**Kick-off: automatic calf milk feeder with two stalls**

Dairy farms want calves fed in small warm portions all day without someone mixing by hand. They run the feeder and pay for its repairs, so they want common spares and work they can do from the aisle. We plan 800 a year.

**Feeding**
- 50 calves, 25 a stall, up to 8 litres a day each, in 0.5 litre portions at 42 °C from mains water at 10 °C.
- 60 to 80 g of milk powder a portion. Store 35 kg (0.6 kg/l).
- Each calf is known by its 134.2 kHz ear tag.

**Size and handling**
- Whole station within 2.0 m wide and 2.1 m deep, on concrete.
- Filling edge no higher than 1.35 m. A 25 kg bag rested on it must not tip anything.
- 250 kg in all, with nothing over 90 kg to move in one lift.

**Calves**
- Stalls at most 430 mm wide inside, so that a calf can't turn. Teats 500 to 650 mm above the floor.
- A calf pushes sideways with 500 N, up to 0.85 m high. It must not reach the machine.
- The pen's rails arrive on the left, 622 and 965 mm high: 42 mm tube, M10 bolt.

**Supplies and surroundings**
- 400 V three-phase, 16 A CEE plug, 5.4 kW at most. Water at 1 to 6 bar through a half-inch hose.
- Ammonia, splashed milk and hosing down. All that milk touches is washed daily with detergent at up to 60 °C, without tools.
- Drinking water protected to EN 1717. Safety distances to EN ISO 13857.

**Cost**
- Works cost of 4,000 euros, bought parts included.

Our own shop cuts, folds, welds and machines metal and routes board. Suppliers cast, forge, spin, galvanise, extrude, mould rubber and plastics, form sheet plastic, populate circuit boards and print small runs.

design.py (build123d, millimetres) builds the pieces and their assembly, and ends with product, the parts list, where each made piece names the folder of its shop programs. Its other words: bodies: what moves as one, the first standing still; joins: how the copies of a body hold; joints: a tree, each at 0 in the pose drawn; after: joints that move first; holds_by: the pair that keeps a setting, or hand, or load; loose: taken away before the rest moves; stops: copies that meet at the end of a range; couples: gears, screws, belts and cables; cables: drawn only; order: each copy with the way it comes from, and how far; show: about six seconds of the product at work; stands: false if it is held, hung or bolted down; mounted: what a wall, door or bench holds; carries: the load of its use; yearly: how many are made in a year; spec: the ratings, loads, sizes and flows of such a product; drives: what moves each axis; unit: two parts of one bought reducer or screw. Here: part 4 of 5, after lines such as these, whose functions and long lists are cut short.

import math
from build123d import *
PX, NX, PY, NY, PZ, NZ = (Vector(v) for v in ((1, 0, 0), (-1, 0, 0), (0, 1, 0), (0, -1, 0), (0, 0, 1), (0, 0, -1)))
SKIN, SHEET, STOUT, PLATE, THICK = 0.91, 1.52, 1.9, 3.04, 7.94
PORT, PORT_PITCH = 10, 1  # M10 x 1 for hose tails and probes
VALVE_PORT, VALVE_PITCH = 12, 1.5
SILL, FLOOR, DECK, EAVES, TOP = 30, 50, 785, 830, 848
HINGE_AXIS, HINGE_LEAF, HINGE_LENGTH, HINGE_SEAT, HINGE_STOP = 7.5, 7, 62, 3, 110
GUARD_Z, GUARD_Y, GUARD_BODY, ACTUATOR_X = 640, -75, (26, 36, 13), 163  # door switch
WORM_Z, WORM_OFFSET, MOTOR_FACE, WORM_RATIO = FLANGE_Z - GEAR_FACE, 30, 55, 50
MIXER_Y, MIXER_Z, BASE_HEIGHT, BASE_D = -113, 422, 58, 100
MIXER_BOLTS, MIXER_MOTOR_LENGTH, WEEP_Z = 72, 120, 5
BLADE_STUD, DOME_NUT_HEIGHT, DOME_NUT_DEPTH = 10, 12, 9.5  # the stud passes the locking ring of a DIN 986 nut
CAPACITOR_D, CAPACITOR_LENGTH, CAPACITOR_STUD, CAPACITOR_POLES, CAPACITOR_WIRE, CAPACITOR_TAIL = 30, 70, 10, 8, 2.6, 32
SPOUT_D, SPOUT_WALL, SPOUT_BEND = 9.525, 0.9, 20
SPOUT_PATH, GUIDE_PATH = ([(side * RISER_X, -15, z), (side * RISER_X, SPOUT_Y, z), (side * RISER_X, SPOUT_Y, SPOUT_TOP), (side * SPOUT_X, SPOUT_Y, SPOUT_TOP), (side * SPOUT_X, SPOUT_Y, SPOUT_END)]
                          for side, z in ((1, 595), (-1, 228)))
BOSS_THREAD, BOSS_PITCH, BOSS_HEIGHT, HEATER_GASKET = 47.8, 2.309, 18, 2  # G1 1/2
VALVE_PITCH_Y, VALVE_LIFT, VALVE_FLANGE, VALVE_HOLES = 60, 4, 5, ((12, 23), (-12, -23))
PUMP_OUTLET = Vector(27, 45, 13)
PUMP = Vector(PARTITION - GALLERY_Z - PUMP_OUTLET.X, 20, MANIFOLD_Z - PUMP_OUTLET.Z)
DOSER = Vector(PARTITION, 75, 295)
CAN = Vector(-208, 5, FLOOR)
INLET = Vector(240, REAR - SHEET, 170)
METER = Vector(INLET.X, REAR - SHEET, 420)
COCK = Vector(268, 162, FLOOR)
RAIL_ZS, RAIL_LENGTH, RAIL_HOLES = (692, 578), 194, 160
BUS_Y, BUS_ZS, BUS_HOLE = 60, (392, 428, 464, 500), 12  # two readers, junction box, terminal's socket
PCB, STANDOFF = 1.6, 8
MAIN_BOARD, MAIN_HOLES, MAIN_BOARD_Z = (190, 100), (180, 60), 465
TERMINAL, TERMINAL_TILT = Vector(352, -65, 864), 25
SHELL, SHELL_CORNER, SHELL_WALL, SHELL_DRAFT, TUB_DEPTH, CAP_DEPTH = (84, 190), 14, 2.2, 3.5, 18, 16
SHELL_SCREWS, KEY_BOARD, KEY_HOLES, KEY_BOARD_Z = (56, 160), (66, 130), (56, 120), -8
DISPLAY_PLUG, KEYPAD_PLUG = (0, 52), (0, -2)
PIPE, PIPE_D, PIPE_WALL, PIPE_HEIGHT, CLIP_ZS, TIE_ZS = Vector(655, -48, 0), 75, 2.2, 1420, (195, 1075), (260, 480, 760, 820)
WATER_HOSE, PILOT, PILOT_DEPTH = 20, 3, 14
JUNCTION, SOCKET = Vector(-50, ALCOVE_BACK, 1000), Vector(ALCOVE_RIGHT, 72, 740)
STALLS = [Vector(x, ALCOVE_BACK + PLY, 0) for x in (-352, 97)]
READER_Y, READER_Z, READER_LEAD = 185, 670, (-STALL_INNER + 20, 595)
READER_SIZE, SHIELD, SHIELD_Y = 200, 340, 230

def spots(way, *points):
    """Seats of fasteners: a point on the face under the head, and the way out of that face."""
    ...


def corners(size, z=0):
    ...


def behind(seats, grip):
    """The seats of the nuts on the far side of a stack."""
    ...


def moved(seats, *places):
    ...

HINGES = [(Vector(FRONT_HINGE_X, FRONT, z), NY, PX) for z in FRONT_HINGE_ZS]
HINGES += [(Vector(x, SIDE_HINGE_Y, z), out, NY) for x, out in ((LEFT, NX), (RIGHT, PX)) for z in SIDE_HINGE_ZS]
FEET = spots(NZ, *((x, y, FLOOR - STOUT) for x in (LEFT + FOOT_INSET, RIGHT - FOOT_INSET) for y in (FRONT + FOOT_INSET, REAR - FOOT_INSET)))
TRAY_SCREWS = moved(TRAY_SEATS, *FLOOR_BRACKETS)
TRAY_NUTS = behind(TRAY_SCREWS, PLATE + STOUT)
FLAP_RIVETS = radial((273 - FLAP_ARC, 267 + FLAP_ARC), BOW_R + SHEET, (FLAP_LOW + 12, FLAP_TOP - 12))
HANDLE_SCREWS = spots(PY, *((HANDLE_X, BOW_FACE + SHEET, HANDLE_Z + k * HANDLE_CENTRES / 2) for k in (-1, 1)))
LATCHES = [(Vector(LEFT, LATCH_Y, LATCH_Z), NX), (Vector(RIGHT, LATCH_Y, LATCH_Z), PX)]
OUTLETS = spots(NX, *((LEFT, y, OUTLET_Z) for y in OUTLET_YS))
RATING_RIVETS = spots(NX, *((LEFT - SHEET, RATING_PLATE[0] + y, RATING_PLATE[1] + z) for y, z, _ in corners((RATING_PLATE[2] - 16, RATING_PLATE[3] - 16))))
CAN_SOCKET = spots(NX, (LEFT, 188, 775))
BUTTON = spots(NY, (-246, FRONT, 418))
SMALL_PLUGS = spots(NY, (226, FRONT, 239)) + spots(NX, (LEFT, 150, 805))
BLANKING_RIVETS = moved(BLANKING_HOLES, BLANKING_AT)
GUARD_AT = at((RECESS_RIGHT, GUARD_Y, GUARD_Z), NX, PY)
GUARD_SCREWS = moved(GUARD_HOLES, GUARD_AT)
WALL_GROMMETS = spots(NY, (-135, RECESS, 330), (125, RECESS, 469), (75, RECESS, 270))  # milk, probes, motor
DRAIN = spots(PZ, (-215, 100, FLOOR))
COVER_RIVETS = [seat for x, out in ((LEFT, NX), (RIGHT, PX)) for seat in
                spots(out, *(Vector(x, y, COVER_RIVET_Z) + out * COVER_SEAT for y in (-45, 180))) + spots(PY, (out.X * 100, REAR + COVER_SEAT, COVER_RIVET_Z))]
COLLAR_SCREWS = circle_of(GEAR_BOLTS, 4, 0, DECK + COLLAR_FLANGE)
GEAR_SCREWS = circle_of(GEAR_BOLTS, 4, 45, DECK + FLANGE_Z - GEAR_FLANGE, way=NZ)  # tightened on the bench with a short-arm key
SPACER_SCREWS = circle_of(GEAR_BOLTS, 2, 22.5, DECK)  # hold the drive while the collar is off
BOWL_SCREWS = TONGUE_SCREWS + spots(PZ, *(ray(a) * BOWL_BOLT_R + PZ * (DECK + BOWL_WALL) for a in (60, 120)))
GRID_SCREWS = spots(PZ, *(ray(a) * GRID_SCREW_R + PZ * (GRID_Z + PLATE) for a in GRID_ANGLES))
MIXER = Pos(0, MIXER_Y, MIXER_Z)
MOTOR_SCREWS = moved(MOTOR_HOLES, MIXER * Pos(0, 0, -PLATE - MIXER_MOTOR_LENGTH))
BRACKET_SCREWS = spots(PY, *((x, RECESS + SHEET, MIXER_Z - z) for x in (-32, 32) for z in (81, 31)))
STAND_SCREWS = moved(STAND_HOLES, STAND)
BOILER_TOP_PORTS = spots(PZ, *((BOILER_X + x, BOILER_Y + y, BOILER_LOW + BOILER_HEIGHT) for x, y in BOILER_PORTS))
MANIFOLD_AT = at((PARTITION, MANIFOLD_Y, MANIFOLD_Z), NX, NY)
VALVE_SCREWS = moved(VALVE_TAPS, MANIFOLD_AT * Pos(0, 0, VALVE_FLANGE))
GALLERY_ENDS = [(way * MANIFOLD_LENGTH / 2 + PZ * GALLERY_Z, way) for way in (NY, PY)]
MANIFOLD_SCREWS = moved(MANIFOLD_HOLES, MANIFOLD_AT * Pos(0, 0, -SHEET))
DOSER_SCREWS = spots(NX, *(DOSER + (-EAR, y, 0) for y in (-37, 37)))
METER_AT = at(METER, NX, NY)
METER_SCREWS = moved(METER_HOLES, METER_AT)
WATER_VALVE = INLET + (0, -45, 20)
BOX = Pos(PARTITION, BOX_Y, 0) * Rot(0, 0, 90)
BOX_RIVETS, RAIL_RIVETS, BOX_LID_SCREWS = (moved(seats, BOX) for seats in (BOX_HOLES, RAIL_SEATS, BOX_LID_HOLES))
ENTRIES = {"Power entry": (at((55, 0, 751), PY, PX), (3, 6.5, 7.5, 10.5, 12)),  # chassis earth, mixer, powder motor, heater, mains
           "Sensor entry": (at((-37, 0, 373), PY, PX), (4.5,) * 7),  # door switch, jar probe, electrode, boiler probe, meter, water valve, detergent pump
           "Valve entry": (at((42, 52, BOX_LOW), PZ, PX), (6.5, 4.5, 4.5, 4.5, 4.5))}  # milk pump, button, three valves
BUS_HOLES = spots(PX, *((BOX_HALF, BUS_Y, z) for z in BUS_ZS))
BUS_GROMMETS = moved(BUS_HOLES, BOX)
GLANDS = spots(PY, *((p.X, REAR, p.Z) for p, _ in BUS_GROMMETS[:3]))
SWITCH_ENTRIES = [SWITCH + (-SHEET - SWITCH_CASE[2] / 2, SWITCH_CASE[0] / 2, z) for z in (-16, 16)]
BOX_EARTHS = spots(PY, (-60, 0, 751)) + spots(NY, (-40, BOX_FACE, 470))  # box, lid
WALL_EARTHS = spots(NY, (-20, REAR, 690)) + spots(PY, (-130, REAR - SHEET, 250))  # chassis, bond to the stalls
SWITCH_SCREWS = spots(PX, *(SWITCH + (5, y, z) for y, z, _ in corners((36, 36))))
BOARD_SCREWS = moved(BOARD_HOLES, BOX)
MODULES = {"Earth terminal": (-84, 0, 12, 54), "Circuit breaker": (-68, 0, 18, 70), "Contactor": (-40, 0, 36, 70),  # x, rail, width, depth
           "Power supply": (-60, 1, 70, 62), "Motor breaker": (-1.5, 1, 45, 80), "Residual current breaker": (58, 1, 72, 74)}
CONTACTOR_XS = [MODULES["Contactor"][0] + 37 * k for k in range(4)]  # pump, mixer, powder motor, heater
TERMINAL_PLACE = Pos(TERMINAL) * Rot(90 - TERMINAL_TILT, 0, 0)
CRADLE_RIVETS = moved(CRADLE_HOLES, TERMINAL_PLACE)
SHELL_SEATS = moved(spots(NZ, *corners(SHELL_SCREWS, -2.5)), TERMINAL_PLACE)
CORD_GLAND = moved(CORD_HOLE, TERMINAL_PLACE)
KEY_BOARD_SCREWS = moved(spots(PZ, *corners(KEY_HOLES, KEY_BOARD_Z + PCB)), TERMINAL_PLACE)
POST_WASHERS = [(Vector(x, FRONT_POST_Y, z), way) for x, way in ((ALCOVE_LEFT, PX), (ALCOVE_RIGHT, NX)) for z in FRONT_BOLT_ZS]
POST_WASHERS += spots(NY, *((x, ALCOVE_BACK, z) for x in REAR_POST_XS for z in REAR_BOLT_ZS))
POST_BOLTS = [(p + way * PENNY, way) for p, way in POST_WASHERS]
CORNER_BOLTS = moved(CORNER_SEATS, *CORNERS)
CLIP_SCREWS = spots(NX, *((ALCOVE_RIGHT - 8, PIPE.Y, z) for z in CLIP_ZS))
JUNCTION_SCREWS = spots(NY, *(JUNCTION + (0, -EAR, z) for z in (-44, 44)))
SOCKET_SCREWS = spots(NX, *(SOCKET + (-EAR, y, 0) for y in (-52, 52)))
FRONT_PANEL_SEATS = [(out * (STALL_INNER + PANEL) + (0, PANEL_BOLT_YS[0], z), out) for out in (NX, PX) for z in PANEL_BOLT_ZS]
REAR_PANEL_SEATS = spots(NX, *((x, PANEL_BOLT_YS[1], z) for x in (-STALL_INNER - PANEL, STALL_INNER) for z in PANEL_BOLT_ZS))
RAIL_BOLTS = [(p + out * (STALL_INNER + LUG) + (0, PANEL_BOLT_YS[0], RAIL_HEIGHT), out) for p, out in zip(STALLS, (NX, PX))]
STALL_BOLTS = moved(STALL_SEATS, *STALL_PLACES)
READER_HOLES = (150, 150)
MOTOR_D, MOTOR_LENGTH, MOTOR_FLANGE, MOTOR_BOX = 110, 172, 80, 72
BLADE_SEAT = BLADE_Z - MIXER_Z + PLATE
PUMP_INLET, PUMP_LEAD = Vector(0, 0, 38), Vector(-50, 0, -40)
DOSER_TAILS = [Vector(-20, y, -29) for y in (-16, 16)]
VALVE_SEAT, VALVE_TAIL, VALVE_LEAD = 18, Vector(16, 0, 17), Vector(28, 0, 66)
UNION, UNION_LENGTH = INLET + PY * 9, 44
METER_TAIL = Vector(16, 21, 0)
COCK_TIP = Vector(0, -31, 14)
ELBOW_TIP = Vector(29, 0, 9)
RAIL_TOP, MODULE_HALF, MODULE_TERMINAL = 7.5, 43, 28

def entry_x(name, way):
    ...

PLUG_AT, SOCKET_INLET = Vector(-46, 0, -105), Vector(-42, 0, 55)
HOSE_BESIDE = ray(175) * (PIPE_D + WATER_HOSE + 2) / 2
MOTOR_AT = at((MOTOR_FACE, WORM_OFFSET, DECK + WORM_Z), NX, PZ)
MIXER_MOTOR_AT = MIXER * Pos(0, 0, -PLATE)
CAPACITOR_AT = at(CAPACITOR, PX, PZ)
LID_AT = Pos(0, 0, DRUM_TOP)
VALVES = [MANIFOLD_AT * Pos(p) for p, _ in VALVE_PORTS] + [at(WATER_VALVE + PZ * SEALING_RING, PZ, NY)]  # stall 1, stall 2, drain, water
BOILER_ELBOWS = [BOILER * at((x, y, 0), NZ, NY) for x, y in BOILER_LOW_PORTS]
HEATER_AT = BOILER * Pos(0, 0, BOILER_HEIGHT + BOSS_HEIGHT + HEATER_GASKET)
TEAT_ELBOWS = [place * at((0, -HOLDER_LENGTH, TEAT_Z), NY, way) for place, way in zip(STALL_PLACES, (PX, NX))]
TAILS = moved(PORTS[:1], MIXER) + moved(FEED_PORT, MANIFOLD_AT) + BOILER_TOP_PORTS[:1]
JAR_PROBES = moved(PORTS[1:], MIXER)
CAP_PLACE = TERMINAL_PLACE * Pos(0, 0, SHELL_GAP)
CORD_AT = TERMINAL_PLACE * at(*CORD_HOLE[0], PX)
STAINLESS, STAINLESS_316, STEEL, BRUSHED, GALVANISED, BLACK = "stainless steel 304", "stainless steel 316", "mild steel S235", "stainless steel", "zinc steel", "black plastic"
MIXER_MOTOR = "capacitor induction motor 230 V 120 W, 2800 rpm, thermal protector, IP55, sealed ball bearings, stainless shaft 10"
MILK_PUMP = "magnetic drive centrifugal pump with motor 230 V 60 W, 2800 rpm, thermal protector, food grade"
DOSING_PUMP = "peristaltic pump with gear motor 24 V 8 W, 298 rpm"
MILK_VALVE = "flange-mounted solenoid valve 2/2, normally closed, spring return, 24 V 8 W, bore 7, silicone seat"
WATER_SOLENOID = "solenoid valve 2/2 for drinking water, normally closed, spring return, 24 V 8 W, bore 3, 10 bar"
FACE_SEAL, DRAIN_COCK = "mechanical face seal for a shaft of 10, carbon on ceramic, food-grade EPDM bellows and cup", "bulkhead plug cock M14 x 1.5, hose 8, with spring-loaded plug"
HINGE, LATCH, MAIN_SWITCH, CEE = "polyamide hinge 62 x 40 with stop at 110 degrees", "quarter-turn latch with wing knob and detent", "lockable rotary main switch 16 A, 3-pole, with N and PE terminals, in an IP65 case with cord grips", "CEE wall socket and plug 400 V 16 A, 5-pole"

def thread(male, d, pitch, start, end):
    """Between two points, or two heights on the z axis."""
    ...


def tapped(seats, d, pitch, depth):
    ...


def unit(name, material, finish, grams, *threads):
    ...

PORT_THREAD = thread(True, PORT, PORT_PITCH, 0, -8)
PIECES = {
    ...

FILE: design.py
    "Mixer motor": unit(MIXER_MOTOR, "aluminium", "aluminium", 2100), "Mixer rotor": unit(MIXER_MOTOR, STAINLESS, BRUSHED, 750, thread(True, 6, 1, BLADE_SEAT, BLADE_SEAT + BLADE_STUD)),
    "Run capacitor": unit("motor run capacitor 6.3 uF 450 V, 30 x 70, leads, M8 stud", "PP", "white plastic", 65, thread(True, 8, 1.25, 0, -CAPACITOR_STUD)),
    "Temperature probe": unit("screw-in NTC 10k temperature sensor M10 x 1, with seal", STAINLESS_316, BRUSHED, 18, PORT_THREAD),
    "Level electrode": unit("screw-in level electrode sensor M10 x 1, insulated, with seal", STAINLESS_316, BRUSHED, 16, PORT_THREAD),
    "Hose tail": unit("hose barb fitting M10x1, hose 8, straight, with seal", STAINLESS_316, BRUSHED, 12, PORT_THREAD),
    "Hose elbow": unit("swivel elbow hose barb fitting M10x1, hose 8, with seal", STAINLESS_316, BRUSHED, 25, PORT_THREAD),
    "Teat elbow": unit("bulkhead elbow hose barb fitting M10x1, stud 20, hose 8, with seal", STAINLESS_316, BRUSHED, 30, thread(True, PORT, PORT_PITCH, 0, -20)),
    "Hose union": unit("hose union G3/4 for a half-inch hose, with flat seal", "brass", "brass", 60, thread(False, 26.44, 1.814, 0, 13)),
    "Gallery plug": unit("screw plug M10x1 with seal", STAINLESS_316, BRUSHED, 11, PORT_THREAD),
    "Immersion heater": unit("screw-in immersion heater G1 1/2, 400 V three-phase 5000 W, IP65, with thermostat and manual reset thermal cut-out", STAINLESS_316, BRUSHED, 1500, thread(True, BOSS_THREAD, BOSS_PITCH, 0, -16)),
    "Boiler jacket": unit("self-adhesive foam insulation wrap, 13 thick", "foam", "dark grey", 160),
    "Heater gasket": unit("flat gasket for G1 1/2, 48 x 60 x 2", "PTFE", "white plastic", 4.5),
    "Sealing ring": unit("sealing ring DIN 7603 A 12 x 16 x 1.5", "PTFE", "white plastic", 0.3),
    "Drain cock": unit(DRAIN_COCK, STAINLESS_316, BRUSHED, 55, thread(True, 14, 1.5, 0, -9)), "Drain cock plug": unit(DRAIN_COCK, "acetal (POM)", "red plastic", 6),
    "Pressure reducer": unit("bulkhead pressure reducer with strainer, G3/4, 1 to 6 bar", "brass", "brass", 620, thread(True, 26.44, 1.814, Vector(0, 0, 0), PY * 22), *tapped(spots(PZ, WATER_VALVE - INLET), VALVE_PORT, VALVE_PITCH, 12)),
    "Inlet nut": unit("backnut G3/4", "brass", "brass", 14, thread(False, 26.44, 1.814, 0, 5)),
    "Water valve": unit(WATER_SOLENOID, "PPSU", BLACK, 240, thread(True, VALVE_PORT, VALVE_PITCH, 0, -10)), "Water valve plunger": unit(WATER_SOLENOID, "stainless steel 430", BRUSHED, 28),
    "Milk valve": unit(MILK_VALVE, "PPSU", BLACK, 240), "Milk valve plunger": unit(MILK_VALVE, "stainless steel 430", BRUSHED, 28),
    "Water meter": unit("turbine flow sensor with Hall pulse output, 5 V", "PP", "white plastic", 70),
    "Milk pump": unit(MILK_PUMP, "PP", BLACK, 1900), "Pump impeller": unit(MILK_PUMP, "PP", "white plastic", 110),
    "Detergent pump": unit(DOSING_PUMP, "PP", "grey plastic", 300), "Detergent pump rotor": unit(DOSING_PUMP, "acetal (POM)", "red plastic", 20),
    "Detergent can": unit("detergent bottle, 0.8 litre", "HDPE", "white plastic", 70),
    "Lid gasket": unit("self-adhesive EPDM foam sealing strip 8 x 4.8, cut to length", "foam", "dark grey", 8),
    "Terminal seal": unit("self-adhesive EPDM foam sealing strip 3 x 1.5, cut to length", "foam", "dark grey", 0.4),
    **{name: unit(f"membrane cable entry grommet plate, {len(cables)} ways, IP65", "TPE", "grey rubber", 4 * len(cables)) for name, (_, cables) in ENTRIES.items()},
    "Lead gland": unit("cable gland M16 x 1.5, nylon, IP68", "pa6", "light grey", 8, thread(True, 16, 1.5, 0, -8)),
    "Gland nut": unit("gland locknut M16 x 1.5", "pa6", "light grey", 1.5, thread(False, 16, 1.5, 0, 5)),
    "Mains gland": unit("cable gland M20 x 1.5, nylon, IP68", "pa6", "light grey", 13, thread(True, 20, 1.5, 0, -8)),
    "Mains gland nut": unit("gland locknut M20 x 1.5", "pa6", "light grey", 2, thread(False, 20, 1.5, 0, 6)),
    "Main switch front": unit(MAIN_SWITCH, "ABS", "red plastic", 18), "Main switch contacts": unit(MAIN_SWITCH, "pa6", "grey plastic", 160, *tapped(spots(PZ, *corners((36, 36))), 4, 0.7, 9)),
    "DIN rail": unit("DIN rail 35 x 7.5, cut to length", "mild steel", GALVANISED, 64),
    "Power supply": unit("DIN rail clip-on power supply 230 V to 24 V 92 W, 3.8 A", "PC V0", "dark grey plastic", 270),
    "Contactor": unit("DIN rail clip-on contactor, 4-pole, 25 A, coil 24 V 3 W", "PC V0", "light grey plastic", 230),
    "Circuit breaker": unit("DIN rail clip-on miniature circuit breaker, 1-pole, C 6 A", "PC V0", "light grey plastic", 110),
    "Motor breaker": unit("DIN rail clip-on motor protection breaker, 0.35 to 0.5 A, set to 0.4", "PC V0", "light grey plastic", 260),
    "Residual current breaker": unit("DIN rail clip-on RCBO fuse breaker, 4-pole, 16 A, 30 mA", "PC V0", "light grey plastic", 420),
    "Earth terminal": unit("DIN rail clip-on earth terminal block, 8 ways", "PA6 V0", "green plastic", 45),
    "Display": unit("graphic LCD module 128 x 64, SPI, 5 V", "glass", "#9fb08a plastic", 25),
    "Keypad": unit("self-adhesive membrane keypad 4 x 4", "PET", "#e8e4e6 plastic", 7),
    "Cord gland": unit("cable gland M8 x 1.25, nylon, IP68, with sealing washer", "pa6", BLACK, 2, thread(True, 8, 1.25, 0, -8)),
    "Cord gland nut": unit("gland locknut M8 x 1.25", "pa6", BLACK, 0.4, thread(False, 8, 1.25, 0, 3.5)),
    "Pipe clip": unit("pipe clip for 75 mm pipe", "PP", BLACK, 22),
    "Cable tie": {**unit("cable tie 4.8 x 370", "pa6", BLACK, 2), "flexible": True},
    "Junction box": unit("junction box 62 x 70, IP55, with terminals", "PP", "white plastic", 70),
    "Socket gland": unit("cable gland M25 x 1.5, nylon, IP68", "pa6", "light grey", 20, thread(True, 25, 1.5, 0, -8)),
    "Wall socket": unit(CEE, "pa6", "white plastic", 300, *tapped(spots(PZ, SOCKET_INLET), 25, 1.5, 10)), "Mains plug": unit(CEE, "pa6", "red plastic", 170),
    "Teat": unit("calf teat with flange and slit valve", "rubber NR", "#c9703c rubber", 40),
    "Tag reader": unit("potted animal tag reader 134.2 kHz with ferrite-backed antenna for mounting on metal, CAN, 24 V 4 W", "pa6", BLACK, 1300, *tapped(spots(NZ, *corners(READER_HOLES)), 5, 0.8, 12)),
}


def copies(name, first=1, last=None):
    return [f"{name}-{k}" for k in range(first, (last or first) + 1)]


def ones(*names):
    return [name + "-1" for name in names]


def joins(how, host, *guests):
    return [[guest, host, how] for guest in guests]


def put(names, way=PZ, travel=60):
    return {"put": [names] if isinstance(names, str) else names, "from": list(way), "travel": travel}


def led(names, *path):
    """A step with several moves, from the piece's place outward."""
    return {"put": [names] if isinstance(names, str) else names, "path": [list(move) for move in path]}


def fit(name, seats, first=1, travel=40):
    """Steps for fasteners: one for each direction that they come from."""
    ways = {}
    for k, (_, way) in enumerate(seats, first):
        ways.setdefault(tuple(round(v, 4) for v in way), []).append(f"{name}-{k}")
    return [put(names, way, travel) for way, names in ways.items()]


def group(name, *steps):
    return {"group": name, "steps": list(steps)}


def lead(d, finish, *points, r=0, start="frame", end="frame"):
    """A cable or hose along the points, bent at each with a radius of r, or 3.6 d."""
    line = [Vector(p) for p in points]
    ways = [(b - a).normalized() for a, b in zip(line, line[1:])]
    turns = [0, *(math.tan(math.radians(a.get_angle(b)) / 2) for a, b in zip(ways, ways[1:])), 0]
    fits = [(b - a).length / max(s + t, 1e-6) for a, b, s, t in zip(line, line[1:], turns, turns[1:])]
    radii = [0, *(min(r or 3.6 * d, a, b) for a, b in zip(fits, fits[1:])), 0]
    through = [(line[0], ways[0])]
    for k, way in enumerate(ways):
        for p in (line[k] + way * radii[k] * turns[k], line[k + 1] - way * radii[k + 1] * turns[k + 1]):
            if (p - through[-1][0]).length > 1:
                through.append((p, way))
    bodies = [start] + ["frame"] * (len(through) - 2) + [end]
    return {"d": d, "finish": finish, "through": [[body, [round(v, 2) for v in p], [round(v, 4) for v in way]] for body, (p, way) in zip(bodies, through)]}


def point(place, *local):
    return (place * Pos(*local)).position


MILK, WATER, GREY, VIOLET, WHITE, POWER = "#e6cfa0 rubber", "#b9c4cc rubber", "grey rubber", "#9a62c4 rubber", "white rubber", "black rubber"
LIVE, EARTH = "brown rubber", "#8fb82e rubber"
TERMINAL_Y = STANDOFF + PCB + 4  # height of the wire mouths over the box's back
LOWER_TERMINALS = {"DOOR": -78, "JAR_NTC": -64, "LEVEL": -50, "BOILER_NTC": -36, "METER": -19, "WATER": -2, "DETERGENT": 12, "BUTTON": 26, "STALL1": 40, "STALL2": 54, "DRAIN": 68}  # x in the box
UPPER_TERMINALS = {"supply": -76, "coils": -52, "bus": (-24, 0, 24, 48)}
BOARD_LOW, BOARD_TOP = (MAIN_BOARD_Z + k * (MAIN_BOARD[1] / 2 - 4) for k in (-1, 1))
MODULE_Y = SHEET + MODULE_TERMINAL
UPPER_TOP, UPPER_LOW, LOWER_TOP, LOWER_LOW = (z + k * MODULE_HALF for z in RAIL_ZS for k in (1, -1))  # the modules' terminals
BETWEEN = (UPPER_LOW + LOWER_TOP) / 2
EARTH_X, BREAKER_X, _, SUPPLY_X, MOTOR_BREAKER_X, RCBO_X = (x for x, *_ in MODULES.values())


def boxed(*points):
    return [point(BOX, *p) for p in points]


def entry(name, way, depth):
    """A point on the axis of one way of an entry plate, so far inside the box."""
    return point(BOX * ENTRIES[name][0], entry_x(name, way), 0, depth)


def signal(name, *points):
    """From a terminal at the board's lower edge through the next way of the entry plates."""
    x, way = LOWER_TERMINALS[name], list(LOWER_TERMINALS).index(name)
    through = [entry("Sensor entry", way, s) for s in (28, -24)] if way < 7 else [entry("Valve entry", way - 6, s) for s in (24, -24)]
    return lead(4.5, GREY, *boxed((x, TERMINAL_Y, BOARD_LOW), (x, TERMINAL_Y, BOARD_LOW - 10)), *through, *points)


def power(name, way, inside, *points):
    """A cable's bared cores from a terminal in the box to an entry plate, and the cable from there on."""
    sheath = entry(name, way, 8)
    return [lead(4, LIVE, *boxed(*inside), entry(name, way, 24), sheath), lead(ENTRIES[name][1][way], POWER, sheath, *points)]


def bus(k, finish, *points):
    x, (hole, _) = UPPER_TERMINALS["bus"][k], BUS_HOLES[k]
    return lead(5, finish, *boxed((x, TERMINAL_Y, BOARD_TOP), (x, TERMINAL_Y, BOARD_TOP + 18), (x, BUS_Y, BOARD_TOP + 18), (x, BUS_Y, hole.Z)), *points, r=15)


def outdoors(k, *points, r):
    """A white bus lead, from the board through the rear wall."""
    tip = GLANDS[k][0] + PY * 25
    return [bus(k, WHITE, tip), lead(5, WHITE, tip, *points, r=r)]


def core(finish, *points, d=3):
    return lead(d, finish, *boxed(*points))


def jumper(x0, x1, y, end=UPPER_LOW):
    """From the top of a module on the lower rail to another module."""
    return core(LIVE, (x0, y, LOWER_TOP), (x0, y, BETWEEN), (x1, y, BETWEEN), (x1, y, end))


def over(place, tip, height=30):
    return point(place, Vector(tip) + PZ * height), point(place, tip)


VALVE_TIP = VALVE_TAIL + PX * 22
TAIL_TIPS = [p + way * 27 for p, way in TAILS]
PROBE_TIPS = [p + way * 14 for p, way in JAR_PROBES + BOILER_TOP_PORTS[1:]]
MILK_HOLE, PROBE_HOLE, MOTOR_HOLE = (p for p, _ in WALL_GROMMETS)
READER_LEADS = [p + (READER_LEAD[0], 0, READER_LEAD[1]) for p in STALLS]
HOSE_RUN = PIPE + HOSE_BESIDE
COUPLING = [PIPE + (13, 6, 1520) + Vector(0, 1, 8).normalized() * s for s in (130, 185, 245, 365)]
PLUG_TAIL = SOCKET + PLUG_AT + NZ * 98
OUTLET_IN, OUTLET_OUT = ([p + way * s for p, way in OUTLETS] for s in (-27, 25))
VALVE_TIPS = [point(place, VALVE_TIP) for place in VALVES]
ELBOW_TIPS = [point(place, ELBOW_TIP) for place in BOILER_ELBOWS]
METER_TIPS = [point(METER_AT, METER_TAIL.X, side * (METER_TAIL.Y + 22), 0) for side in (-1, 1)]
DOSER_TIPS = [DOSER + tail + NZ * 14 for tail in DOSER_TAILS]
SOCKET_AT, GUARD_LEAD = CAN_SOCKET[0][0], point(GUARD_AT, 0, GUARD_BODY[1] / 2, GUARD_BODY[2] / 2)
BOX_EARTH, LID_EARTH, CHASSIS_EARTH, BOND = (p + way * 4 for p, way in BOX_EARTHS + WALL_EARTHS)
TEAT_TIPS = [point(place, ELBOW_TIP) for place in TEAT_ELBOWS]

# Rails and loads
# 400 V three-phase, 16 A: CEE plug, 5 x 2.5 mm2 cord, main switch on the right side (the stop: it cuts every drive), 30 mA RCBO.
#   the cord's earth goes to the box's stud, from there to the earth terminal, and on to the studs of chassis and box lid and the earth cores of heater and motors; the stalls are bonded to the chassis
#   powder motor 90 W, 0.4 A: motor breaker, contactor 3, 4 x 0.75; heater 5 kW, 7.2 A: contactor 4, 5 x 1.5, paused by the controller while powder motor, mixer or milk pump runs
#   230 V from one phase, behind the 6 A breaker: milk pump 60 W, 0.5 A: contactor 1, 3 x 0.75; mixer 120 W, 1 A: contactor 2, 3 x 0.75; power supply 0.6 A
#   the mixer's run capacitor lies in series with its auxiliary winding, and empties itself through the windings; the pump has its own in its terminal box
# 24 V, 3.8 A, from the power supply to the control board, whose low-side drivers switch four valves (0.33 A each), the detergent pump (0.33 A) and four contactor coils (0.13 A each)
#   the coils of contactors 2 and 3 take their 24 V through the door switch (0.26 A): with the curved door open neither mixer nor powder rotor can run, whatever the processor does
#   24 V and CAN in four-core leads: two tag readers, junction box, the hand terminal's socket
# 5 V, 1 A, from the board's converter: processor, water meter, two temperature probes, level electrode (alternating, through a capacitor), training button
# Hoses are listed with the cables, each only up to the tip of its barb or tube, without its overlap and ear clamp, or its spring clip at a teat
CABLES = [
    lead(12, POWER, PLUG_TAIL, PLUG_TAIL + NZ * 250, (PLUG_TAIL.X - 20, 395, 280), (SWITCH_ENTRIES[0].X, 385, 300), SWITCH_ENTRIES[0] + PY * 270, SWITCH_ENTRIES[0], r=90),
    *power("Power entry", 4, [(RCBO_X + 22, MODULE_Y, LOWER_LOW), (RCBO_X + 22, MODULE_Y, LOWER_LOW - 16), (110, MODULE_Y, LOWER_LOW - 16), (110, MODULE_Y + 8, UPPER_TOP + 16)],
           entry("Power entry", 4, -240), SWITCH_ENTRIES[1] + PY * 83, SWITCH_ENTRIES[1]),
    lead(3, EARTH, entry("Power entry", 4, 8), *boxed((91, 18, 751), (70, 18, 763), (-25, 12, 763), BOX_EARTH + PX * 20, BOX_EARTH + PX * 4)),
    core(EARTH, BOX_EARTH + NX * 4, BOX_EARTH + (-24, 8, 0), (EARTH_X, 12, UPPER_TOP)),
    lead(3, EARTH, *boxed((EARTH_X, 24, UPPER_TOP), (EARTH_X, 24, 751)), entry("Power entry", 0, 24), entry("Power entry", 0, -40), CHASSIS_EARTH + (0, 0, 50), CHASSIS_EARTH + PZ * 4),
    core(EARTH, (EARTH_X, 40, UPPER_LOW), (EARTH_X, 40, BETWEEN), (EARTH_X, 72, BETWEEN), (EARTH_X, 72, 420), (LID_EARTH.X, 80, 400), LID_EARTH + NZ * 30, LID_EARTH + NZ * 4),
    *(lead(4, EARTH, BOND + way * 4, BOND + way * 22, BOND + way * 50 + (0, 90, -40), bolt + NY * 40, bolt + NY * 4.4) for way, (bolt, _) in ((NX, STALL_BOLTS[2]), (PX, STALL_BOLTS[4]))),
    jumper(RCBO_X + 24, CONTACTOR_XS[3] - 11, MODULE_Y), jumper(RCBO_X - 18, MOTOR_BREAKER_X, MODULE_Y, LOWER_TOP), jumper(RCBO_X, BREAKER_X, MODULE_Y + 5),
    core(LIVE, (-12, MODULE_Y, LOWER_LOW), (-12, MODULE_Y, LOWER_LOW - 12), (-12, 85.5, LOWER_LOW - 12), (-12, 85.5, BETWEEN), (CONTACTOR_XS[2], 45, BETWEEN), (CONTACTOR_XS[2], 45, UPPER_LOW)),
    *(core(LIVE, (BREAKER_X, y, UPPER_TOP), (BREAKER_X, y, 747), (-102, y, 747), (-102, y, BETWEEN), (x, y, BETWEEN), (x, y, z))
      for x, y, z in ((CONTACTOR_XS[0], 44, UPPER_LOW), (CONTACTOR_XS[1], 48, UPPER_LOW), (SUPPLY_X, 28, LOWER_TOP))),
    core("red rubber", (UPPER_TERMINALS["supply"], TERMINAL_Y, LOWER_LOW), (UPPER_TERMINALS["supply"], TERMINAL_Y, BOARD_TOP), d=4),
    *(core("blue rubber", (x, TERMINAL_Y, BOARD_TOP), (x, TERMINAL_Y, BOARD_TOP + 10), (x - 10, 20 + 3 * k, LOWER_LOW - 8), (-102, 20 + 3 * k, LOWER_LOW - 8), (-102, 10 + 3 * k, BETWEEN),
           (coil, 10 + 3 * k, BETWEEN), (coil, 10 + 3 * k, UPPER_LOW), d=2.5) for k, (x, coil) in enumerate((UPPER_TERMINALS["coils"] + 4 * k - 6, x - 10) for k, x in enumerate(CONTACTOR_XS))),
    signal("DOOR", (60, -5, 430), PROBE_HOLE + (6, 35, 4), PROBE_HOLE + (4, -29, 0), GUARD_LEAD + NZ * 100, GUARD_LEAD),
    *(signal(name, (50, 10 + 10 * k, 440), PROBE_HOLE + (-2, 45, 7 * k - 3.5), PROBE_HOLE + (-2, -(67, 25)[k], 7 * k - 3.5), PROBE_TIPS[k] + JAR_PROBES[k][1] * 18, PROBE_TIPS[k]) for k, name in enumerate(("JAR_NTC", "LEVEL"))),
    signal("BOILER_NTC", (20, 30, 572), (PROBE_TIPS[2].X, 60, 572), PROBE_TIPS[2] + PZ * 27, PROBE_TIPS[2]),
    signal("METER", (30, 30, 373), (195, 30, 390), *over(METER_AT, (24, 0, 22), 22)),
    signal("WATER", (20, 30, 350), (200, 30, 330), *over(VALVES[3], VALVE_LEAD, 35)),
    signal("DETERGENT", DOSER + (50, 0, 55), DOSER + (50, 0, 17.25)),
    signal("BUTTON", (-205, 60, 331), BUTTON[0][0] + (2, 75, 0), BUTTON[0][0] + (2, 18, 0)),
    *(signal(name, point(VALVES[k], VALVE_LEAD + PZ * (24 + 7 * k) + PY * (60 * k + 70)), *over(VALVES[k], VALVE_LEAD, 24 + 7 * k)) for k, name in enumerate(("STALL1", "STALL2", "DRAIN"))),
    *power("Valve entry", 0, [(CONTACTOR_XS[0], 38, UPPER_TOP), (CONTACTOR_XS[0], 38, 756), (-112, 56, 756), (-112, 56, 395), (-20, 56, 395)], entry("Valve entry", 0, -34), (-156, 35, 305), *over(Pos(PUMP), PUMP_LEAD, 80)),
    *power("Power entry", 1, [(CONTACTOR_XS[1], 40, UPPER_TOP), (CONTACTOR_XS[1], 40, 751)], entry("Power entry", 1, -32), (-28, 60, 560), (-20, -20, 480), (20, -20, MOTOR_HOLE.Z + 40), MOTOR_HOLE + PY * 50, MOTOR_HOLE + NY * 52,
           (0, MIXER_Y + 15, MOTOR_HOLE.Z), (0, MIXER_Y + 15, MIXER_Z - PLATE - MIXER_MOTOR_LENGTH)),
    *(lead(CAPACITOR_WIRE, POWER, *over(CAPACITOR_AT, (k * CAPACITOR_POLES / 2, 0, CAPACITOR_LENGTH + CAPACITOR_TAIL), 10)[::-1], MOTOR_HOLE + (-5, 14, 1.5 * k), MOTOR_HOLE + (-5, -16, 1.5 * k),
           *over(MIXER_MOTOR_AT, (8 + 2 * k, 22 + k, -MIXER_MOTOR_LENGTH), 1.5 * k - 28)) for k in (-1, 1)),
    *power("Power entry", 2, [(CONTACTOR_XS[2], 46, UPPER_TOP), (CONTACTOR_XS[2], 46, 751)], entry("Power entry", 2, -100), (65, 101, 642), point(MOTOR_AT, -78, 71, -78), point(MOTOR_AT, -MOTOR_BOX / 2 - 6, 71, -78)),
    *power("Power entry", 3, [(CONTACTOR_XS[3], 40, UPPER_TOP), (CONTACTOR_XS[3], 40, 751)], entry("Power entry", 3, -55), point(HEATER_AT, -100, 0, 45), point(HEATER_AT, -40, 0, 45)),
    *outdoors(0, GLANDS[0][0] + PY * 70, (-270, 275, 690), (-290, 262, 200), (-300, 250, 10), (-520, 330, 10), (READER_LEADS[0].X, 400, 300), READER_LEADS[0] + NY * 70, READER_LEADS[0] + PY * (READER_Y - READER_SIZE / 2), r=60),
    *outdoors(1, GLANDS[1][0] + PY * 85, (-255, 290, 720), (-370, 330, 620), (-400, 425, 640), (-220, 425, 640), READER_LEADS[1] + NY * 66, READER_LEADS[1] + PY * (READER_Y - READER_SIZE / 2), r=45),
    *outdoors(2, GLANDS[2][0] + PY * 105, (0, 425, 680), JUNCTION + (75, -20, -150), JUNCTION + (68, -20, -14), JUNCTION + (42, -20, -14), r=50),
    bus(3, VIOLET, BUS_GROMMETS[3][0] + PY * 18, BUS_GROMMETS[3][0] + (-60, 18, 120), SOCKET_AT + (85, 30, 0), SOCKET_AT + PX * 45, SOCKET_AT + PX * 14),
    lead(5, VIOLET, SOCKET_AT + NX * 20, SOCKET_AT + NX * 55, SOCKET_AT + (-55, 62, -40), (-150, 250, 735), (330, 262, 560), (340, 100, 480), (365, -150, 620), point(CORD_AT, 0, 0, 90), point(CORD_AT, 0, 0, -30), r=120),
    *(lead(2.4, GREY, point(TERMINAL_PLACE, *plug, KEY_BOARD_Z + PCB + 6), point(CAP_PLACE, *plug, top)) for plug, top in ((DISPLAY_PLUG, CAP_DEPTH - SHELL_WALL - 6), (KEYPAD_PLUG, CAP_DEPTH))),
    # The barn's mains come down the service pipe to the wall socket
    lead(17, "#1c2230 rubber", COUPLING[0], PIPE + (13, 6, 1520), PIPE + (13, 6, 1010), SOCKET + SOCKET_INLET + PZ * 65, SOCKET + SOCKET_INLET),
    *(lead(d, finish, start, end) for (d, finish), start, end in zip(((36, BLACK), (24, GALVANISED), (16, GREY)), COUPLING, COUPLING[1:])),
    # Water: from overhead into the pipe, out of its back and down beside it, to reducer, valve, meter, boiler and spout
    lead(WATER_HOSE, "#34508a rubber", PIPE + (0, -160, 1920), PIPE + (-10, -12, 1470), PIPE + (-10, -12, 1250), PIPE + (-14, 62, 1150), PIPE + (-45, 35, 1040), HOSE_RUN + PZ * 950, HOSE_RUN + PZ * 230,
         PIPE + (-45, -55, 15), (500, 40, 15), (450, 370, 15), INLET + (0, 150, 0), UNION + PY * UNION_LENGTH, r=70),
    lead(12, WATER, VALVE_TIPS[3], VALVE_TIPS[3] + NY * 48, VALVE_TIPS[3] + (28, -48, 120), METER_TIPS[0] + NZ * 48, METER_TIPS[0]),
    lead(12, WATER, METER_TIPS[1], METER_TIPS[1] + PZ * 48, (METER.X, 25, METER_TIPS[1].Z + 48), (METER.X, 25, ELBOW_TIPS[0].Z), (ELBOW_TIPS[0].X, 25, ELBOW_TIPS[0].Z), ELBOW_TIPS[0]),
    lead(12, WATER, TAIL_TIPS[2], TAIL_TIPS[2] + PZ * 37, Vector(SPOUT_PATH[0]) + PY * 35, SPOUT_PATH[0]),
    lead(12, WATER, ELBOW_TIPS[1], ELBOW_TIPS[1] + NY * 48, COCK + COCK_TIP + NY * 70, COCK + COCK_TIP),  # empties the boiler
    # Milk: jar, pump, manifold, valves, door outlets, teats; the third valve drains
    lead(12, MILK, TAIL_TIPS[0], (MILK_HOLE.X, MIXER_Y, TAIL_TIPS[0].Z), (MILK_HOLE.X, MIXER_Y, MILK_HOLE.Z), MILK_HOLE + PY * 27, PUMP + PUMP_INLET + PZ * 90, PUMP + PUMP_INLET + PZ * 22),
    lead(12, MILK, PUMP + PUMP_OUTLET + PY * 22, TAIL_TIPS[1]),
    *(lead(12, MILK, VALVE_TIPS[k], VALVE_TIPS[k] + NY * 40, (-180 - 22 * k, 55 + 20 * k, VALVE_TIPS[k].Z + 5), (-180 - 24 * k, 45 + 30 * k, 430 + 30 * k), OUTLET_IN[k] + (45, 0, 98 + 30 * k), OUTLET_IN[k] + PX * 45, OUTLET_IN[k], end="left door") for k in range(2)),
    # The teat hoses have the slack to reach the rinse tubes over the open curved door
    lead(12, MILK, OUTLET_OUT[0], OUTLET_OUT[0] + NX * 60, (-460, 150, 270), (-445, 250, 360), (-630, 270, 380), (-590, 370, 440), (-430, 350, 450), (-230, 400, 520), TEAT_TIPS[0] + PX * 70, TEAT_TIPS[0], r=90, start="left door"),
    lead(12, MILK, OUTLET_OUT[1], OUTLET_OUT[1] + NX * 45, (-405, 225, 285), (-200, 330, 315), (130, 310, 315), (110, 400, 420), (-40, 400, 510), TEAT_TIPS[1] + NX * 70, TEAT_TIPS[1], r=90, start="left door"),
    lead(10, WHITE, VALVE_TIPS[2], VALVE_TIPS[2] + NY * 36, DRAIN[0][0] + PZ * 55, DRAIN[0][0] + NZ * 6),
    lead(10, WHITE, DRAIN[0][0] + NZ * 6, DRAIN[0][0] + NZ * 44, (-260, 0, 6), (-420, -80, 6), (-640, 60, 6), r=150),
    lead(6, WATER, CAN + PZ * 10, CAN + PZ * 228, (-160, 62, 278), DOSER_TIPS[0] + (-50, 0, -22), DOSER_TIPS[0] + NZ * 22, DOSER_TIPS[0]),
    lead(6, WATER, DOSER_TIPS[1], DOSER_TIPS[1] + NZ * 38, (-72, 45, 214), Vector(GUIDE_PATH[0]) + PY * 20, *GUIDE_PATH[1:], r=SPOUT_BEND),
]


def stall_steps(k):
    n, m = k + 1, 4 * k + 1
    hoop, upright, seats = f"Stall hoop-{n}", f"Stall upright-{n}", FRONT_PANEL_SEATS + REAR_PANEL_SEATS
    return [group(f"stall {n}", put(hoop), put(upright, PX), put(f"Stall rail-{n}", NY), put(f"Rail end-{n}", NY), put(copies("Panel tab", m, m + 3), NY), put(copies("Stall sole", 2 * k + 1, 2 * k + 2), NZ),
                  group(f"stall front {n}", put(f"Stall front-{n}"), put(f"Lead guard-{n}", PY), put(copies("Holder stud", m, m + 3), PY)), put(f"@stall front {n}", NY),
                  put(f"Left panel-{n}", NX), led(f"Right panel-{n}", NY * 50, PX * 60), *fit("Panel washer", seats, 8 * k + 1), *fit("Panel bolt", seats, 8 * k + 1), *fit("Stall nut", behind(seats, 0), 8 * k + 1),
                  put(f"Rail bolt-{n}", RAIL_BOLTS[k][1]), put(f"Stall nut-{16 + n}", -RAIL_BOLTS[k][1]), led(f"Reader shield-{n}", PY * 40, PX * 60), put(f"Tag reader-{n}", PX), put(copies("Reader screw", m, m + 3), NX),
                  put(f"Reader grommet-{n}", NY), put(f"Teat-{n}", NY, 120), put(f"Teat holder-{n}", NY), put(f"Teat elbow-{n}", NY), put(copies("Holder nut", m, m + 3), NY)),
            put(f"@stall {n}", PY, 200), put(copies("Stall bolt", m, m + 3), NY), put(copies("Stall bolt nut", m, m + 3), PY)]


def latch_steps(n, out):
    return [put([f"Latch body-{n}", f"Latch knob-{n}"], out), put(f"Latch nut-{n}", -out)]


def cam_steps(n, out):
    return [led(f"{name}-{n}", out * -15, PZ * 450) for name in ("Latch cam", "Cam washer", "Cam screw")]

def hinge_steps(k, out):
    """Hinges and rivets of door k: curved, left, right."""
    return [*(put([f"Hinge frame leaf-{n}", f"Hinge door leaf-{n}"], out) for n in range(3 * k + 1, 3 * k + 4)), put(copies("Hinge rivet", 6 * k + 1, 6 * k + 6) + copies("Hinge rivet", 6 * k + 19, 6 * k + 24), out)]


def door_copies(k):
    return copies("Hinge door leaf", 3 * k + 1, 3 * k + 3) + copies("Hinge rivet", 6 * k + 19, 6 * k + 24)


GEARMOTOR_PARTS = ones("Worm gearbox", "Worm wheel", "Powder motor", "Powder motor cowl", "Powder motor shaft")
RAIL_MODULES = ones("Power supply", "Circuit breaker", "Motor breaker", "Residual current breaker", "Earth terminal") + copies("Contactor", 1, 4)
VALVE_JOINTS = {"stall valve 1": "Milk valve-1", "stall valve 2": "Milk valve-2", "drain valve": "Milk valve-3", "water valve": "Water valve-1"}
PLUNGERS = {joint: body.replace("valve", "valve plunger") for joint, body in VALVE_JOINTS.items()}
DOOR_JOINTS = {"curved door": (0, NZ), "left door": (3, NZ), "right door": (6, PZ)}

# Cut edges are deburred. Screws without a lock nut go in with threadlocker in the mixer's motor, the gearbox, the latches and the stalls.
ORDER = [
    group("left post", put("Front post-1"), put(copies("Rail lug", 1, 4), NX), put("Post sole-1", NZ)),
    group("right post", put("Front post-2"), put("Service mast-1", PZ, 100), put("Post sole-2", NZ)),
    *(group(f"rear post {n}", put(f"Rear post-{n}"), put(f"Post sole-{n + 2}", NZ)) for n in (1, 2)), group("divider", put("Divider post-1"), put("Divider sole-1", NZ)),
    put("@rear post 1"), put("@rear post 2"), put("@left post"), put("@right post"),
    put("Long rear board-1", NY), put("Short rear board-1", NY), put("Left board-1", PX), put("Right board-1", NX),
    *fit("Post washer", POST_WASHERS), *fit("Post bolt", POST_BOLTS, travel=120), *fit("Post nut", behind(POST_BOLTS, 0)),
    put(copies("Corner bracket", 1, 4), NY), *fit("Corner bolt", CORNER_BOLTS), *fit("Corner nut", behind(CORNER_BOLTS, 0)),
    *stall_steps(0), *stall_steps(1), put("@divider", PY),
    put(copies("Pipe clip", 1, 2), NX), *fit("Clip screw", CLIP_SCREWS), put("Service pipe-1", NX, 100), {"put": copies("Cable tie", 1, 4), "in_place": "tied"},
    put("Junction box-1", NY), put("Wall socket-1", NX), put("Socket gland-1"), *fit("Wall screw", JUNCTION_SCREWS + SOCKET_SCREWS),
    group("deck", put("Deck-1"), put(copies("Clinch nut M5", 8, 11), NZ), put("Powder outlet-1")),
    group("valve plate", put("Valve plate-1"), put(copies("Clinch nut M4", 1, 2), PX)),
    group("front wall", put("Front wall-1"), put(copies("Clinch nut M4", 9, 10), PX, 20)),
    group("rear wall", put("Rear wall-1"), put(copies("Clinch nut M4", 3, 4), PY), put("Earth stud-3", PY), put("Earth nut-3", NY), put("Earth stud-4", NY), put("Earth nut-4", PY)),
    *(group(name, put(f"{name.capitalize()}-1"), put(f"Spout stay-{n}", NZ, 20), put(f"Rinse tube-{n}")) for n, name in ((1, "water spout"), (2, "detergent guide"))),
    group("boiler", put("Boiler stand-1"), put("Boiler bottom-1"), put("Boiler shell-1"), put("Boiler top-1"), put("Heater boss-1"), {"put": ["Boiler jacket-1"], "in_place": "wound"},
          put(copies("Hose elbow", 1, 2), NZ, 20), put("Hose tail-3"), put("Temperature probe-2"), put("Heater gasket-1"), put("Immersion heater-1", PZ, 400)),
    group("manifold", put("Valve manifold-1"), *fit("Gallery plug", moved(GALLERY_ENDS, MANIFOLD_AT)), put("Hose tail-2", NY), put(copies("Valve O ring", 1, 3), NX),
          *(put([f"Milk valve-{n}", f"Milk valve plunger-{n}"], NX) for n in (1, 2, 3)), *fit("Valve screw", VALVE_SCREWS, travel=90)),
    group("water inlet", put("Pressure reducer-1"), put("Sealing ring-1"), put(ones("Water valve", "Water valve plunger"))),
    group("mixer", put("Mixer bracket-1"), put(copies("Clinch nut M5", 12, 15), NY, 20), put("Mixer cowl-1", NZ),
          group("mixer motor", put(ones("Mixer motor", "Mixer rotor")), put("Slinger-1")), put("@mixer motor", NZ, 220), put("Mixer base-1", PZ, 80), *fit("Mixer motor screw", MOTOR_SCREWS, travel=160),
          put(ones("Mixer seal seat", "Mixer seal head")), put("Mixer blade-1"), put("Blade nut-1"),
          put("Hose tail-1", NX), put("Temperature probe-1", PX), put("Level electrode-1", JAR_PROBES[1][1]), put("Jar O ring-1")),
    group("powder shaft", put("Powder shaft-1"), put("Shaft key-1", PY), put(ones("Bearing inner ring", "Bearing outer ring"), PZ, 80)),
    group("collar", put("Bearing collar-1"), put("Powder seal-1", NZ)),
    group("powder drive", put(GEARMOTOR_PARTS), put("Gearbox spacer-1"), *(led(f"Gearbox screw-{k}", NZ * 12.5, PY * math.copysign(60, p.Y)) for k, (p, _) in enumerate(GEAR_SCREWS, 1))),
    group("rotor", put("Rotor hub-1"), put("Sweep arm-1"), put("Agitator arm-1"), put("Dosing star-1", NZ)),
    group("drum", put("Hopper drum-1"), put(copies("Grid lug", 1, 4), NZ), put("Rim bead-1"), put(copies("Clinch nut M4", 5, 8), NZ), put("Drum seal-1", NZ)),
    group("grid", put("Guard grid-1"), put(copies("Grid rib", 1, 2), NZ)),
    group("band", put("Hopper band-1"), put("Lower bead-1", NZ), put("Upper bead-1"), put(copies("Band lug", 1, 2), PY)),
    group("lid", put("Hopper lid-1"), put(copies("Handle cheek", 1, 2)), put("Lid handle-1"), put("Lid rim-1", NZ)),
    group("control box", put("Control box-1"), put(copies("Standoff", 1, 4) + ones("Earth stud"), PX), put("Earth nut-1", NX),
          group("box front", put("Box front-1"), put(copies("Lid standoff", 1, 4), PX)), put("@box front", NX, 100),
          put(ones("Power entry", "Sensor entry"), PX), put("Valve entry-1", NZ), put(copies("Bus grommet", 1, 4), PY)),
    group("box lid", put("Box lid-1"), put("Earth stud-2", NX), put("Earth nut-2", PX), put("Lid gasket-1", PX)),
    group("terminal", put("Terminal tub-1"), *fit("Cord gland", CORD_GLAND), led("Cord gland nut-1", CORD_GLAND[0][1] * -10, KEY_BOARD_SCREWS[0][1] * 30),
          put("Terminal board-1", KEY_BOARD_SCREWS[0][1]), *fit("Terminal board screw", KEY_BOARD_SCREWS),
          group("terminal cap", put("Terminal cap-1"), put(ones("Display", "Terminal seal"), SHELL_SEATS[0][1]), put("Keypad-1", KEY_BOARD_SCREWS[0][1])), put("@terminal cap", KEY_BOARD_SCREWS[0][1]), *fit("Terminal screw", SHELL_SEATS)),
    group("curved door", put("Curved door-1"), put(ones("Lower mesh", "Upper mesh"), PY), put("Door flap-1", NY), *fit("Sheet rivet", FLAP_RIVETS, 5), put("Door seal-1"),
          put("Switch actuator-1", PY), put("Actuator screw-1", NY), put("Bow handle-1", NY), *fit("Handle screw", HANDLE_SCREWS), put("Strike disc-1", PY)),
    group("left door", put("Left door-1"), *latch_steps(1, NX), *fit("Hose outlet", OUTLETS), *fit("Outlet nut", behind(OUTLETS, 0)), put(copies("Blanking rivet", 2, 3), NX)),
    group("right door", put("Right door-1"), *latch_steps(2, PX)),
    group("mixing unit", put("Base tray-1"), put(copies("Clinch nut M5", 1, 7), NZ), *fit("Clinch nut M5", TRAY_NUTS, 16, 20), put("@front wall", NY), put(copies("Keeper", 1, 2), PY), put("@water spout", NY), put("@detergent guide", NY), put("@valve plate", PY),
          put("@rear wall", PY), put("Left header-1", NX), put("Right header-1", PX), put("@deck"),
          put(copies("Machine foot", 1, 4), NZ), *(led(f"Foot nut-{k}", PZ * 25, PY * math.copysign(40, -p.Y), PX * math.copysign(80, p.X)) for k, (p, _) in enumerate(FEET, 1)),
          put("Rating plate-1", NX), *fit("Sheet rivet", RATING_RIVETS), put("Blanking plate-1", NY), *fit("Sheet rivet", BLANKING_RIVETS, 13), put("Blanking rivet-1", NY),
          *fit("Wall grommet", WALL_GROMMETS, travel=15), put("Drain grommet-1"), put("Large blind grommet-1", NY), *fit("Small blind grommet", SMALL_PLUGS),
          *fit("Lead gland", GLANDS), led(copies("Gland nut", 1, 3), NY * 40, NX * 200), put("Mains gland-1", PY), put("Mains gland nut-1", NY, 15),
          put("Training button-1", NY), put("Service socket-1", NX), *fit("Panel nut", behind(BUTTON + CAN_SOCKET, 0)), put("Door magnet-1", NY), put("Magnet nut-1", PY),
          put("Door switch-1", NX), *fit("Door switch screw", GUARD_SCREWS), put("@mixer", NY, 150), *fit("Chassis screw", BRACKET_SCREWS),
          led("@powder drive", NZ * 45, PX * 400), *fit("Spacer screw", SPACER_SCREWS),
          led("@control box", NX * 20, NZ * 30, NX * 220), *fit("Sheet rivet", BOX_RIVETS, 9), put(copies("DIN rail", 1, 2), NX, 220), *fit("Rail rivet", RAIL_RIVETS), put(RAIL_MODULES, NX, 100),
          put("Control board-1", NX, 220), *fit("Board screw", BOARD_SCREWS), led("@box lid", NX * 20, NZ * 30, NX * 150), *fit("Lid screw", BOX_LID_SCREWS),
          led(ones("Milk pump", "Pump impeller"), PZ * 15, NX * 250), *(led(f"Chassis screw-{k}", PZ * 200, NX * 250) for k in range(9, 12)),
          put(ones("Detergent pump", "Detergent pump rotor"), NX, 280), *fit("Unit screw", DOSER_SCREWS), put("@manifold", NX, 220), *fit("Chassis screw", MANIFOLD_SCREWS, 12), led("Detergent can-1", PZ * 10, NX * 150),
          led("@water inlet", NY * 55, PX * 100), put("Inlet nut-1", PY), put("Hose union-1", PY), led("Water meter-1", NY * 40, PX * 100), *fit("Unit screw", METER_SCREWS, 3),
          put(ones("Drain cock", "Drain cock plug"), PZ, 20), put("Outlet nut-3", NZ, 20), put("Main switch contacts-1", NX, 15), put("Main switch front-1", PX), *fit("Switch screw", SWITCH_SCREWS),
          led("@boiler", PZ * 25, NY * 85, PX * 320), *(led(f"Chassis screw-{k}", PZ * 20, NY * (p.Y - 30), PX * 350) for k, (p, _) in enumerate(STAND_SCREWS, 5)),
          led("Run capacitor-1", PX * 12, NY * 25, PX * 360), led("Capacitor nut-1", NX * 40, PZ * 50, NX * 220),
          put("@left door", NX), *hinge_steps(1, NX), *cam_steps(1, NX), put("@right door", PX), *hinge_steps(2, PX), *cam_steps(2, PX),
          put("@powder shaft", PZ, 150), put("Left shoulder cover-1"), put("Right shoulder cover-1"), *fit("Cover rivet", COVER_RIVETS), put("Split seal-1"), put("Roof seal-1", PZ, 100),
          put("Hopper bowl-1", PZ, 200), put("@collar", PZ, 250), *fit("Collar screw", COLLAR_SCREWS),
          put("@rotor", PZ, 250), led("Cross pin-1", PY * 35, PZ * 200), put("Dosing tongue-1", PZ, 250), *fit("Bowl screw", BOWL_SCREWS),
          put("@drum"), put("@band", PZ, 260), put("Band screw-1", PX, 70), put("Band nut-1", NX), put("@grid"), *fit("Unit screw", GRID_SCREWS, 5), put("@lid"),
          put("Terminal cradle-1", PX), *fit("Cradle rivet", CRADLE_RIVETS), led("@terminal", point(TERMINAL_PLACE, 0, 50, 0) - TERMINAL, KEY_BOARD_SCREWS[0][1] * 60),
          led("Mixer jar-1", PZ * 13, NY * 150), put("@curved door", NY, 120), *hinge_steps(0, NY)),
    led("@mixing unit", PZ * 30, NY * 700), put("Floor bracket-1", PX), put("Floor bracket-2", NX), *fit("Chassis screw", TRAY_SCREWS, 14), put("Mains plug-1", NZ),
]

product = {
    "name": "Automatic calf milk feeder with two stalls",
    "yearly": 800,
    "pieces": PIECES,
    "bodies": {
        "frame": [],
        "powder rotor": ones("Powder shaft", "Shaft key", "Worm wheel", "Bearing inner ring", "Rotor hub", "Sweep arm", "Dosing star", "Agitator arm", "Cross pin"),
        "powder motor": ones("Powder motor shaft"),
        "mixer": ones("Mixer rotor", "Slinger", "Mixer seal head", "Mixer blade", "Blade nut"),
        "milk pump": ones("Pump impeller"),
        "detergent pump": ones("Detergent pump rotor"),
        **{joint: [plunger] for joint, plunger in PLUNGERS.items()},
        "drain cock": ones("Drain cock plug"),
        "lid": ones("Hopper lid", "Lid handle", "Lid rim") + copies("Handle cheek", 1, 2),
        "curved door": ones("Curved door", "Door flap", "Lower mesh", "Upper mesh", "Door seal", "Bow handle", "Strike disc", "Switch actuator", "Actuator screw") + copies("Handle screw", 1, 2) + copies("Sheet rivet", 5, 8) + door_copies(0),
        "left door": ones("Left door", "Latch body", "Latch nut") + copies("Hose outlet", 1, 2) + copies("Outlet nut", 1, 2) + copies("Blanking rivet", 2, 3) + door_copies(1),
        "right door": ["Right door-1", "Latch body-2", "Latch nut-2"] + door_copies(2),
        **{f"{side} latch": [f"Latch knob-{n}", f"Latch cam-{n}", f"Cam washer-{n}", f"Cam screw-{n}"] for n, side in ((1, "left"), (2, "right"))},
    },
    "joins": [
        # TIG seams and tacks
        *joins("weld", "Front wall-1", *ones("Base tray", "Left header", "Right header", "Deck", "Valve plate", "Water spout", "Detergent guide"), *copies("Keeper", 1, 2), *copies("Spout stay", 1, 2)),
        *joins("weld", "Spout stay-1", "Water spout-1", "Rinse tube-1"), *joins("weld", "Spout stay-2", "Detergent guide-1", "Rinse tube-2"),
        *joins("weld", "Hopper drum-1", "Rim bead-1", *copies("Grid lug", 1, 4)), *joins("weld", "Guard grid-1", *copies("Grid rib", 1, 2)),
        *joins("weld", "Control box-1", "Box front-1"), *joins("weld", "Curved door-1", "Lower mesh-1", "Upper mesh-1"),
        *joins("weld", "Rear wall-1", *ones("Base tray", "Left header", "Right header", "Deck", "Valve plate")),
        *joins("weld", "Deck-1", "Powder outlet-1"), *joins("weld", "Hopper band-1", "Lower bead-1", "Upper bead-1", *copies("Band lug", 1, 2)),
        *joins("weld", "Hopper lid-1", "Lid handle-1", *copies("Handle cheek", 1, 2)), *joins("weld", "Lid handle-1", *copies("Handle cheek", 1, 2)),
        *joins("weld", "Sweep arm-1", "Rotor hub-1", "Dosing star-1"), *joins("weld", "Agitator arm-1", "Rotor hub-1"), *joins("weld", "Mixer bracket-1", "Mixer cowl-1"),
        *joins("weld", "Boiler bottom-1", "Boiler stand-1", "Boiler shell-1"), *joins("weld", "Boiler top-1", "Boiler shell-1", "Heater boss-1"),
        # MAG seams, galvanised afterwards
        *joins("weld", "Front post-1", *copies("Rail lug", 1, 4)), *joins("weld", "Front post-2", "Service mast-1"), *([f"Lead guard-{n}", f"Stall front-{n}", "weld"] for n in (1, 2)),
        *([f"Post sole-{n}", post, "weld"] for n, post in enumerate(copies("Front post", 1, 2) + copies("Rear post", 1, 2), 1)), ["Divider sole-1", "Divider post-1", "weld"],
        *joins("weld", "Stall hoop-1", "Stall upright-1", "Stall rail-1", *copies("Panel tab", 1, 2)), *joins("weld", "Stall upright-1", *copies("Panel tab", 3, 4)),
        *joins("weld", "Stall hoop-2", *copies("Panel tab", 5, 6)), *joins("weld", "Stall upright-2", "Stall hoop-2", "Stall rail-2", *copies("Panel tab", 7, 8)),
        *(pair for n in (1, 2) for pair in ([f"Rail end-{n}", f"Stall rail-{n}", "weld"], [f"Stall sole-{2 * n - 1}", f"Stall hoop-{n}", "weld"], [f"Stall sole-{2 * n}", f"Stall upright-{n}", "weld"])),
        *joins("press", "Stall front-1", *copies("Holder stud", 1, 4)), *joins("press", "Stall front-2", *copies("Holder stud", 5, 8)), *joins("press", "Box lid-1", "Earth stud-2"),
        *joins("press", "Base tray-1", *copies("Clinch nut M5", 1, 7), *copies("Clinch nut M5", 16, 19)), *joins("press", "Deck-1", *copies("Clinch nut M5", 8, 11)), *joins("press", "Mixer bracket-1", *copies("Clinch nut M5", 12, 15)),
        *joins("press", "Valve plate-1", *copies("Clinch nut M4", 1, 2)), *joins("press", "Rear wall-1", *copies("Clinch nut M4", 3, 4), *copies("Earth stud", 3, 4)),
        *([f"Clinch nut M4-{4 + n}", f"Grid lug-{n}", "press"] for n in range(1, 5)), *joins("press", "Front wall-1", *copies("Clinch nut M4", 9, 10)),
        *joins("press", "Control box-1", *copies("Standoff", 1, 4), "Earth stud-1"), *joins("press", "Box front-1", *copies("Lid standoff", 1, 4)),
        *joins("press", "Bearing collar-1", "Powder seal-1"), *joins("press", "Powder shaft-1", "Bearing inner ring-1", "Cross pin-1"), *joins("press", "Rotor hub-1", "Cross pin-1"),
        *joins("press", "Mixer base-1", "Mixer seal seat-1", "Jar O ring-1"), *joins("press", "Mixer rotor-1", "Slinger-1", "Mixer seal head-1"), *joins("press", "Jar O ring-1", "Mixer jar-1"),
        *joins("press", "Hopper bowl-1", "Drum seal-1"), *joins("clamp", "Hopper bowl-1", "Hopper band-1"),
        *joins("glue", "Left shoulder cover-1", "Roof seal-1", "Split seal-1"), *joins("glue", "Right shoulder cover-1", "Roof seal-1"),
        *joins("glue", "Curved door-1", "Door seal-1", "Strike disc-1"), *joins("glue", "Hopper lid-1", "Lid rim-1"), *joins("glue", "Boiler shell-1", "Boiler jacket-1"),
        *joins("glue", "Hopper drum-1", "Drum seal-1"), *joins("glue", "Box lid-1", "Lid gasket-1"), *joins("glue", "Terminal cap-1", "Display-1", "Keypad-1", "Terminal seal-1"),
        *([name, f"DIN rail-{MODULES[name[:-2]][1] + 1}", "snap"] for name in RAIL_MODULES), *joins("snap", "Service pipe-1", *copies("Pipe clip", 1, 2)), *joins("tie", "Service pipe-1", *copies("Cable tie", 1, 4)),
        *joins("rests", "Base tray-1", "Detergent can-1"), *joins("rests", "Terminal cradle-1", "Terminal tub-1"),
    ],
    "joints": [
        {"name": "powder rotor", "type": "hinge", "on": "frame", "moves": "powder rotor", "at": [0, 0, DECK], "axis": list(PZ)},
        {"name": "powder motor", "type": "hinge", "on": "frame", "moves": "powder motor", "at": list(MOTOR_AT.position), "axis": list(PX)},
        {"name": "mixer", "type": "hinge", "on": "frame", "moves": "mixer", "at": list(MIXER.position), "axis": list(PZ)},
        {"name": "milk pump", "type": "hinge", "on": "frame", "moves": "milk pump", "at": list(PUMP), "axis": list(PZ)},
        {"name": "detergent pump", "type": "hinge", "on": "frame", "moves": "detergent pump", "at": list(DOSER), "axis": list(PX)},
        *({"name": joint, "type": "slide", "on": "frame", "moves": joint, "at": list(point(place, 0, 0, 35)), "axis": list(place.z_axis.direction), "range": [0, VALVE_LIFT]} for joint, place in zip(VALVE_JOINTS, VALVES)),
        {"name": "lid", "type": "slide", "on": "frame", "moves": "lid", "at": list(LID_AT.position), "axis": list(PZ), "range": [0, 300], "loose": True},
        {"name": "drain cock", "type": "hinge", "on": "frame", "moves": "drain cock", "at": list(COCK), "axis": list(PZ), "holds_by": ones("Drain cock", "Drain cock plug")},
        *({"name": door, "type": "hinge", "on": "frame", "moves": door, "at": list(HINGES[k][0] + HINGES[k][1] * HINGE_AXIS), "axis": list(way), "range": [0, HINGE_STOP],
           **({"after": {door.replace("door", "latch"): 90}} if k else {})} for door, (k, way) in DOOR_JOINTS.items()),
        *({"name": f"{side} latch", "type": "hinge", "on": f"{side} door", "moves": f"{side} latch", "at": list(LATCHES[k][0]), "axis": list(NX), "holds_by": [f"Latch body-{k + 1}", f"Latch knob-{k + 1}"]}
          for k, side in enumerate(("left", "right"))),
    ],
    "stops": [
        *({"joint": door, "at": HINGE_STOP, "between": [f"Hinge door leaf-{k + 1}", f"Hinge frame leaf-{k + 1}"]} for door, (k, _) in DOOR_JOINTS.items()),
        {"joint": "curved door", "at": 0, "between": ["Strike disc-1", "Door magnet-1"]},
        {"joint": "left door", "at": 0, "between": ["Left door-1", "Keeper-1"]}, {"joint": "right door", "at": 0, "between": ["Right door-1", "Keeper-2"]},
        *({"joint": joint, "at": end, "between": [PLUNGERS[joint], body]} for joint, body in VALVE_JOINTS.items() for end in (0, VALVE_LIFT)),
    ],
    "couples": [{"follows": "powder motor", "drive": "powder rotor", "ratio": WORM_RATIO, "between": ["Powder motor shaft-1", "Worm wheel-1"], "unit": True}],
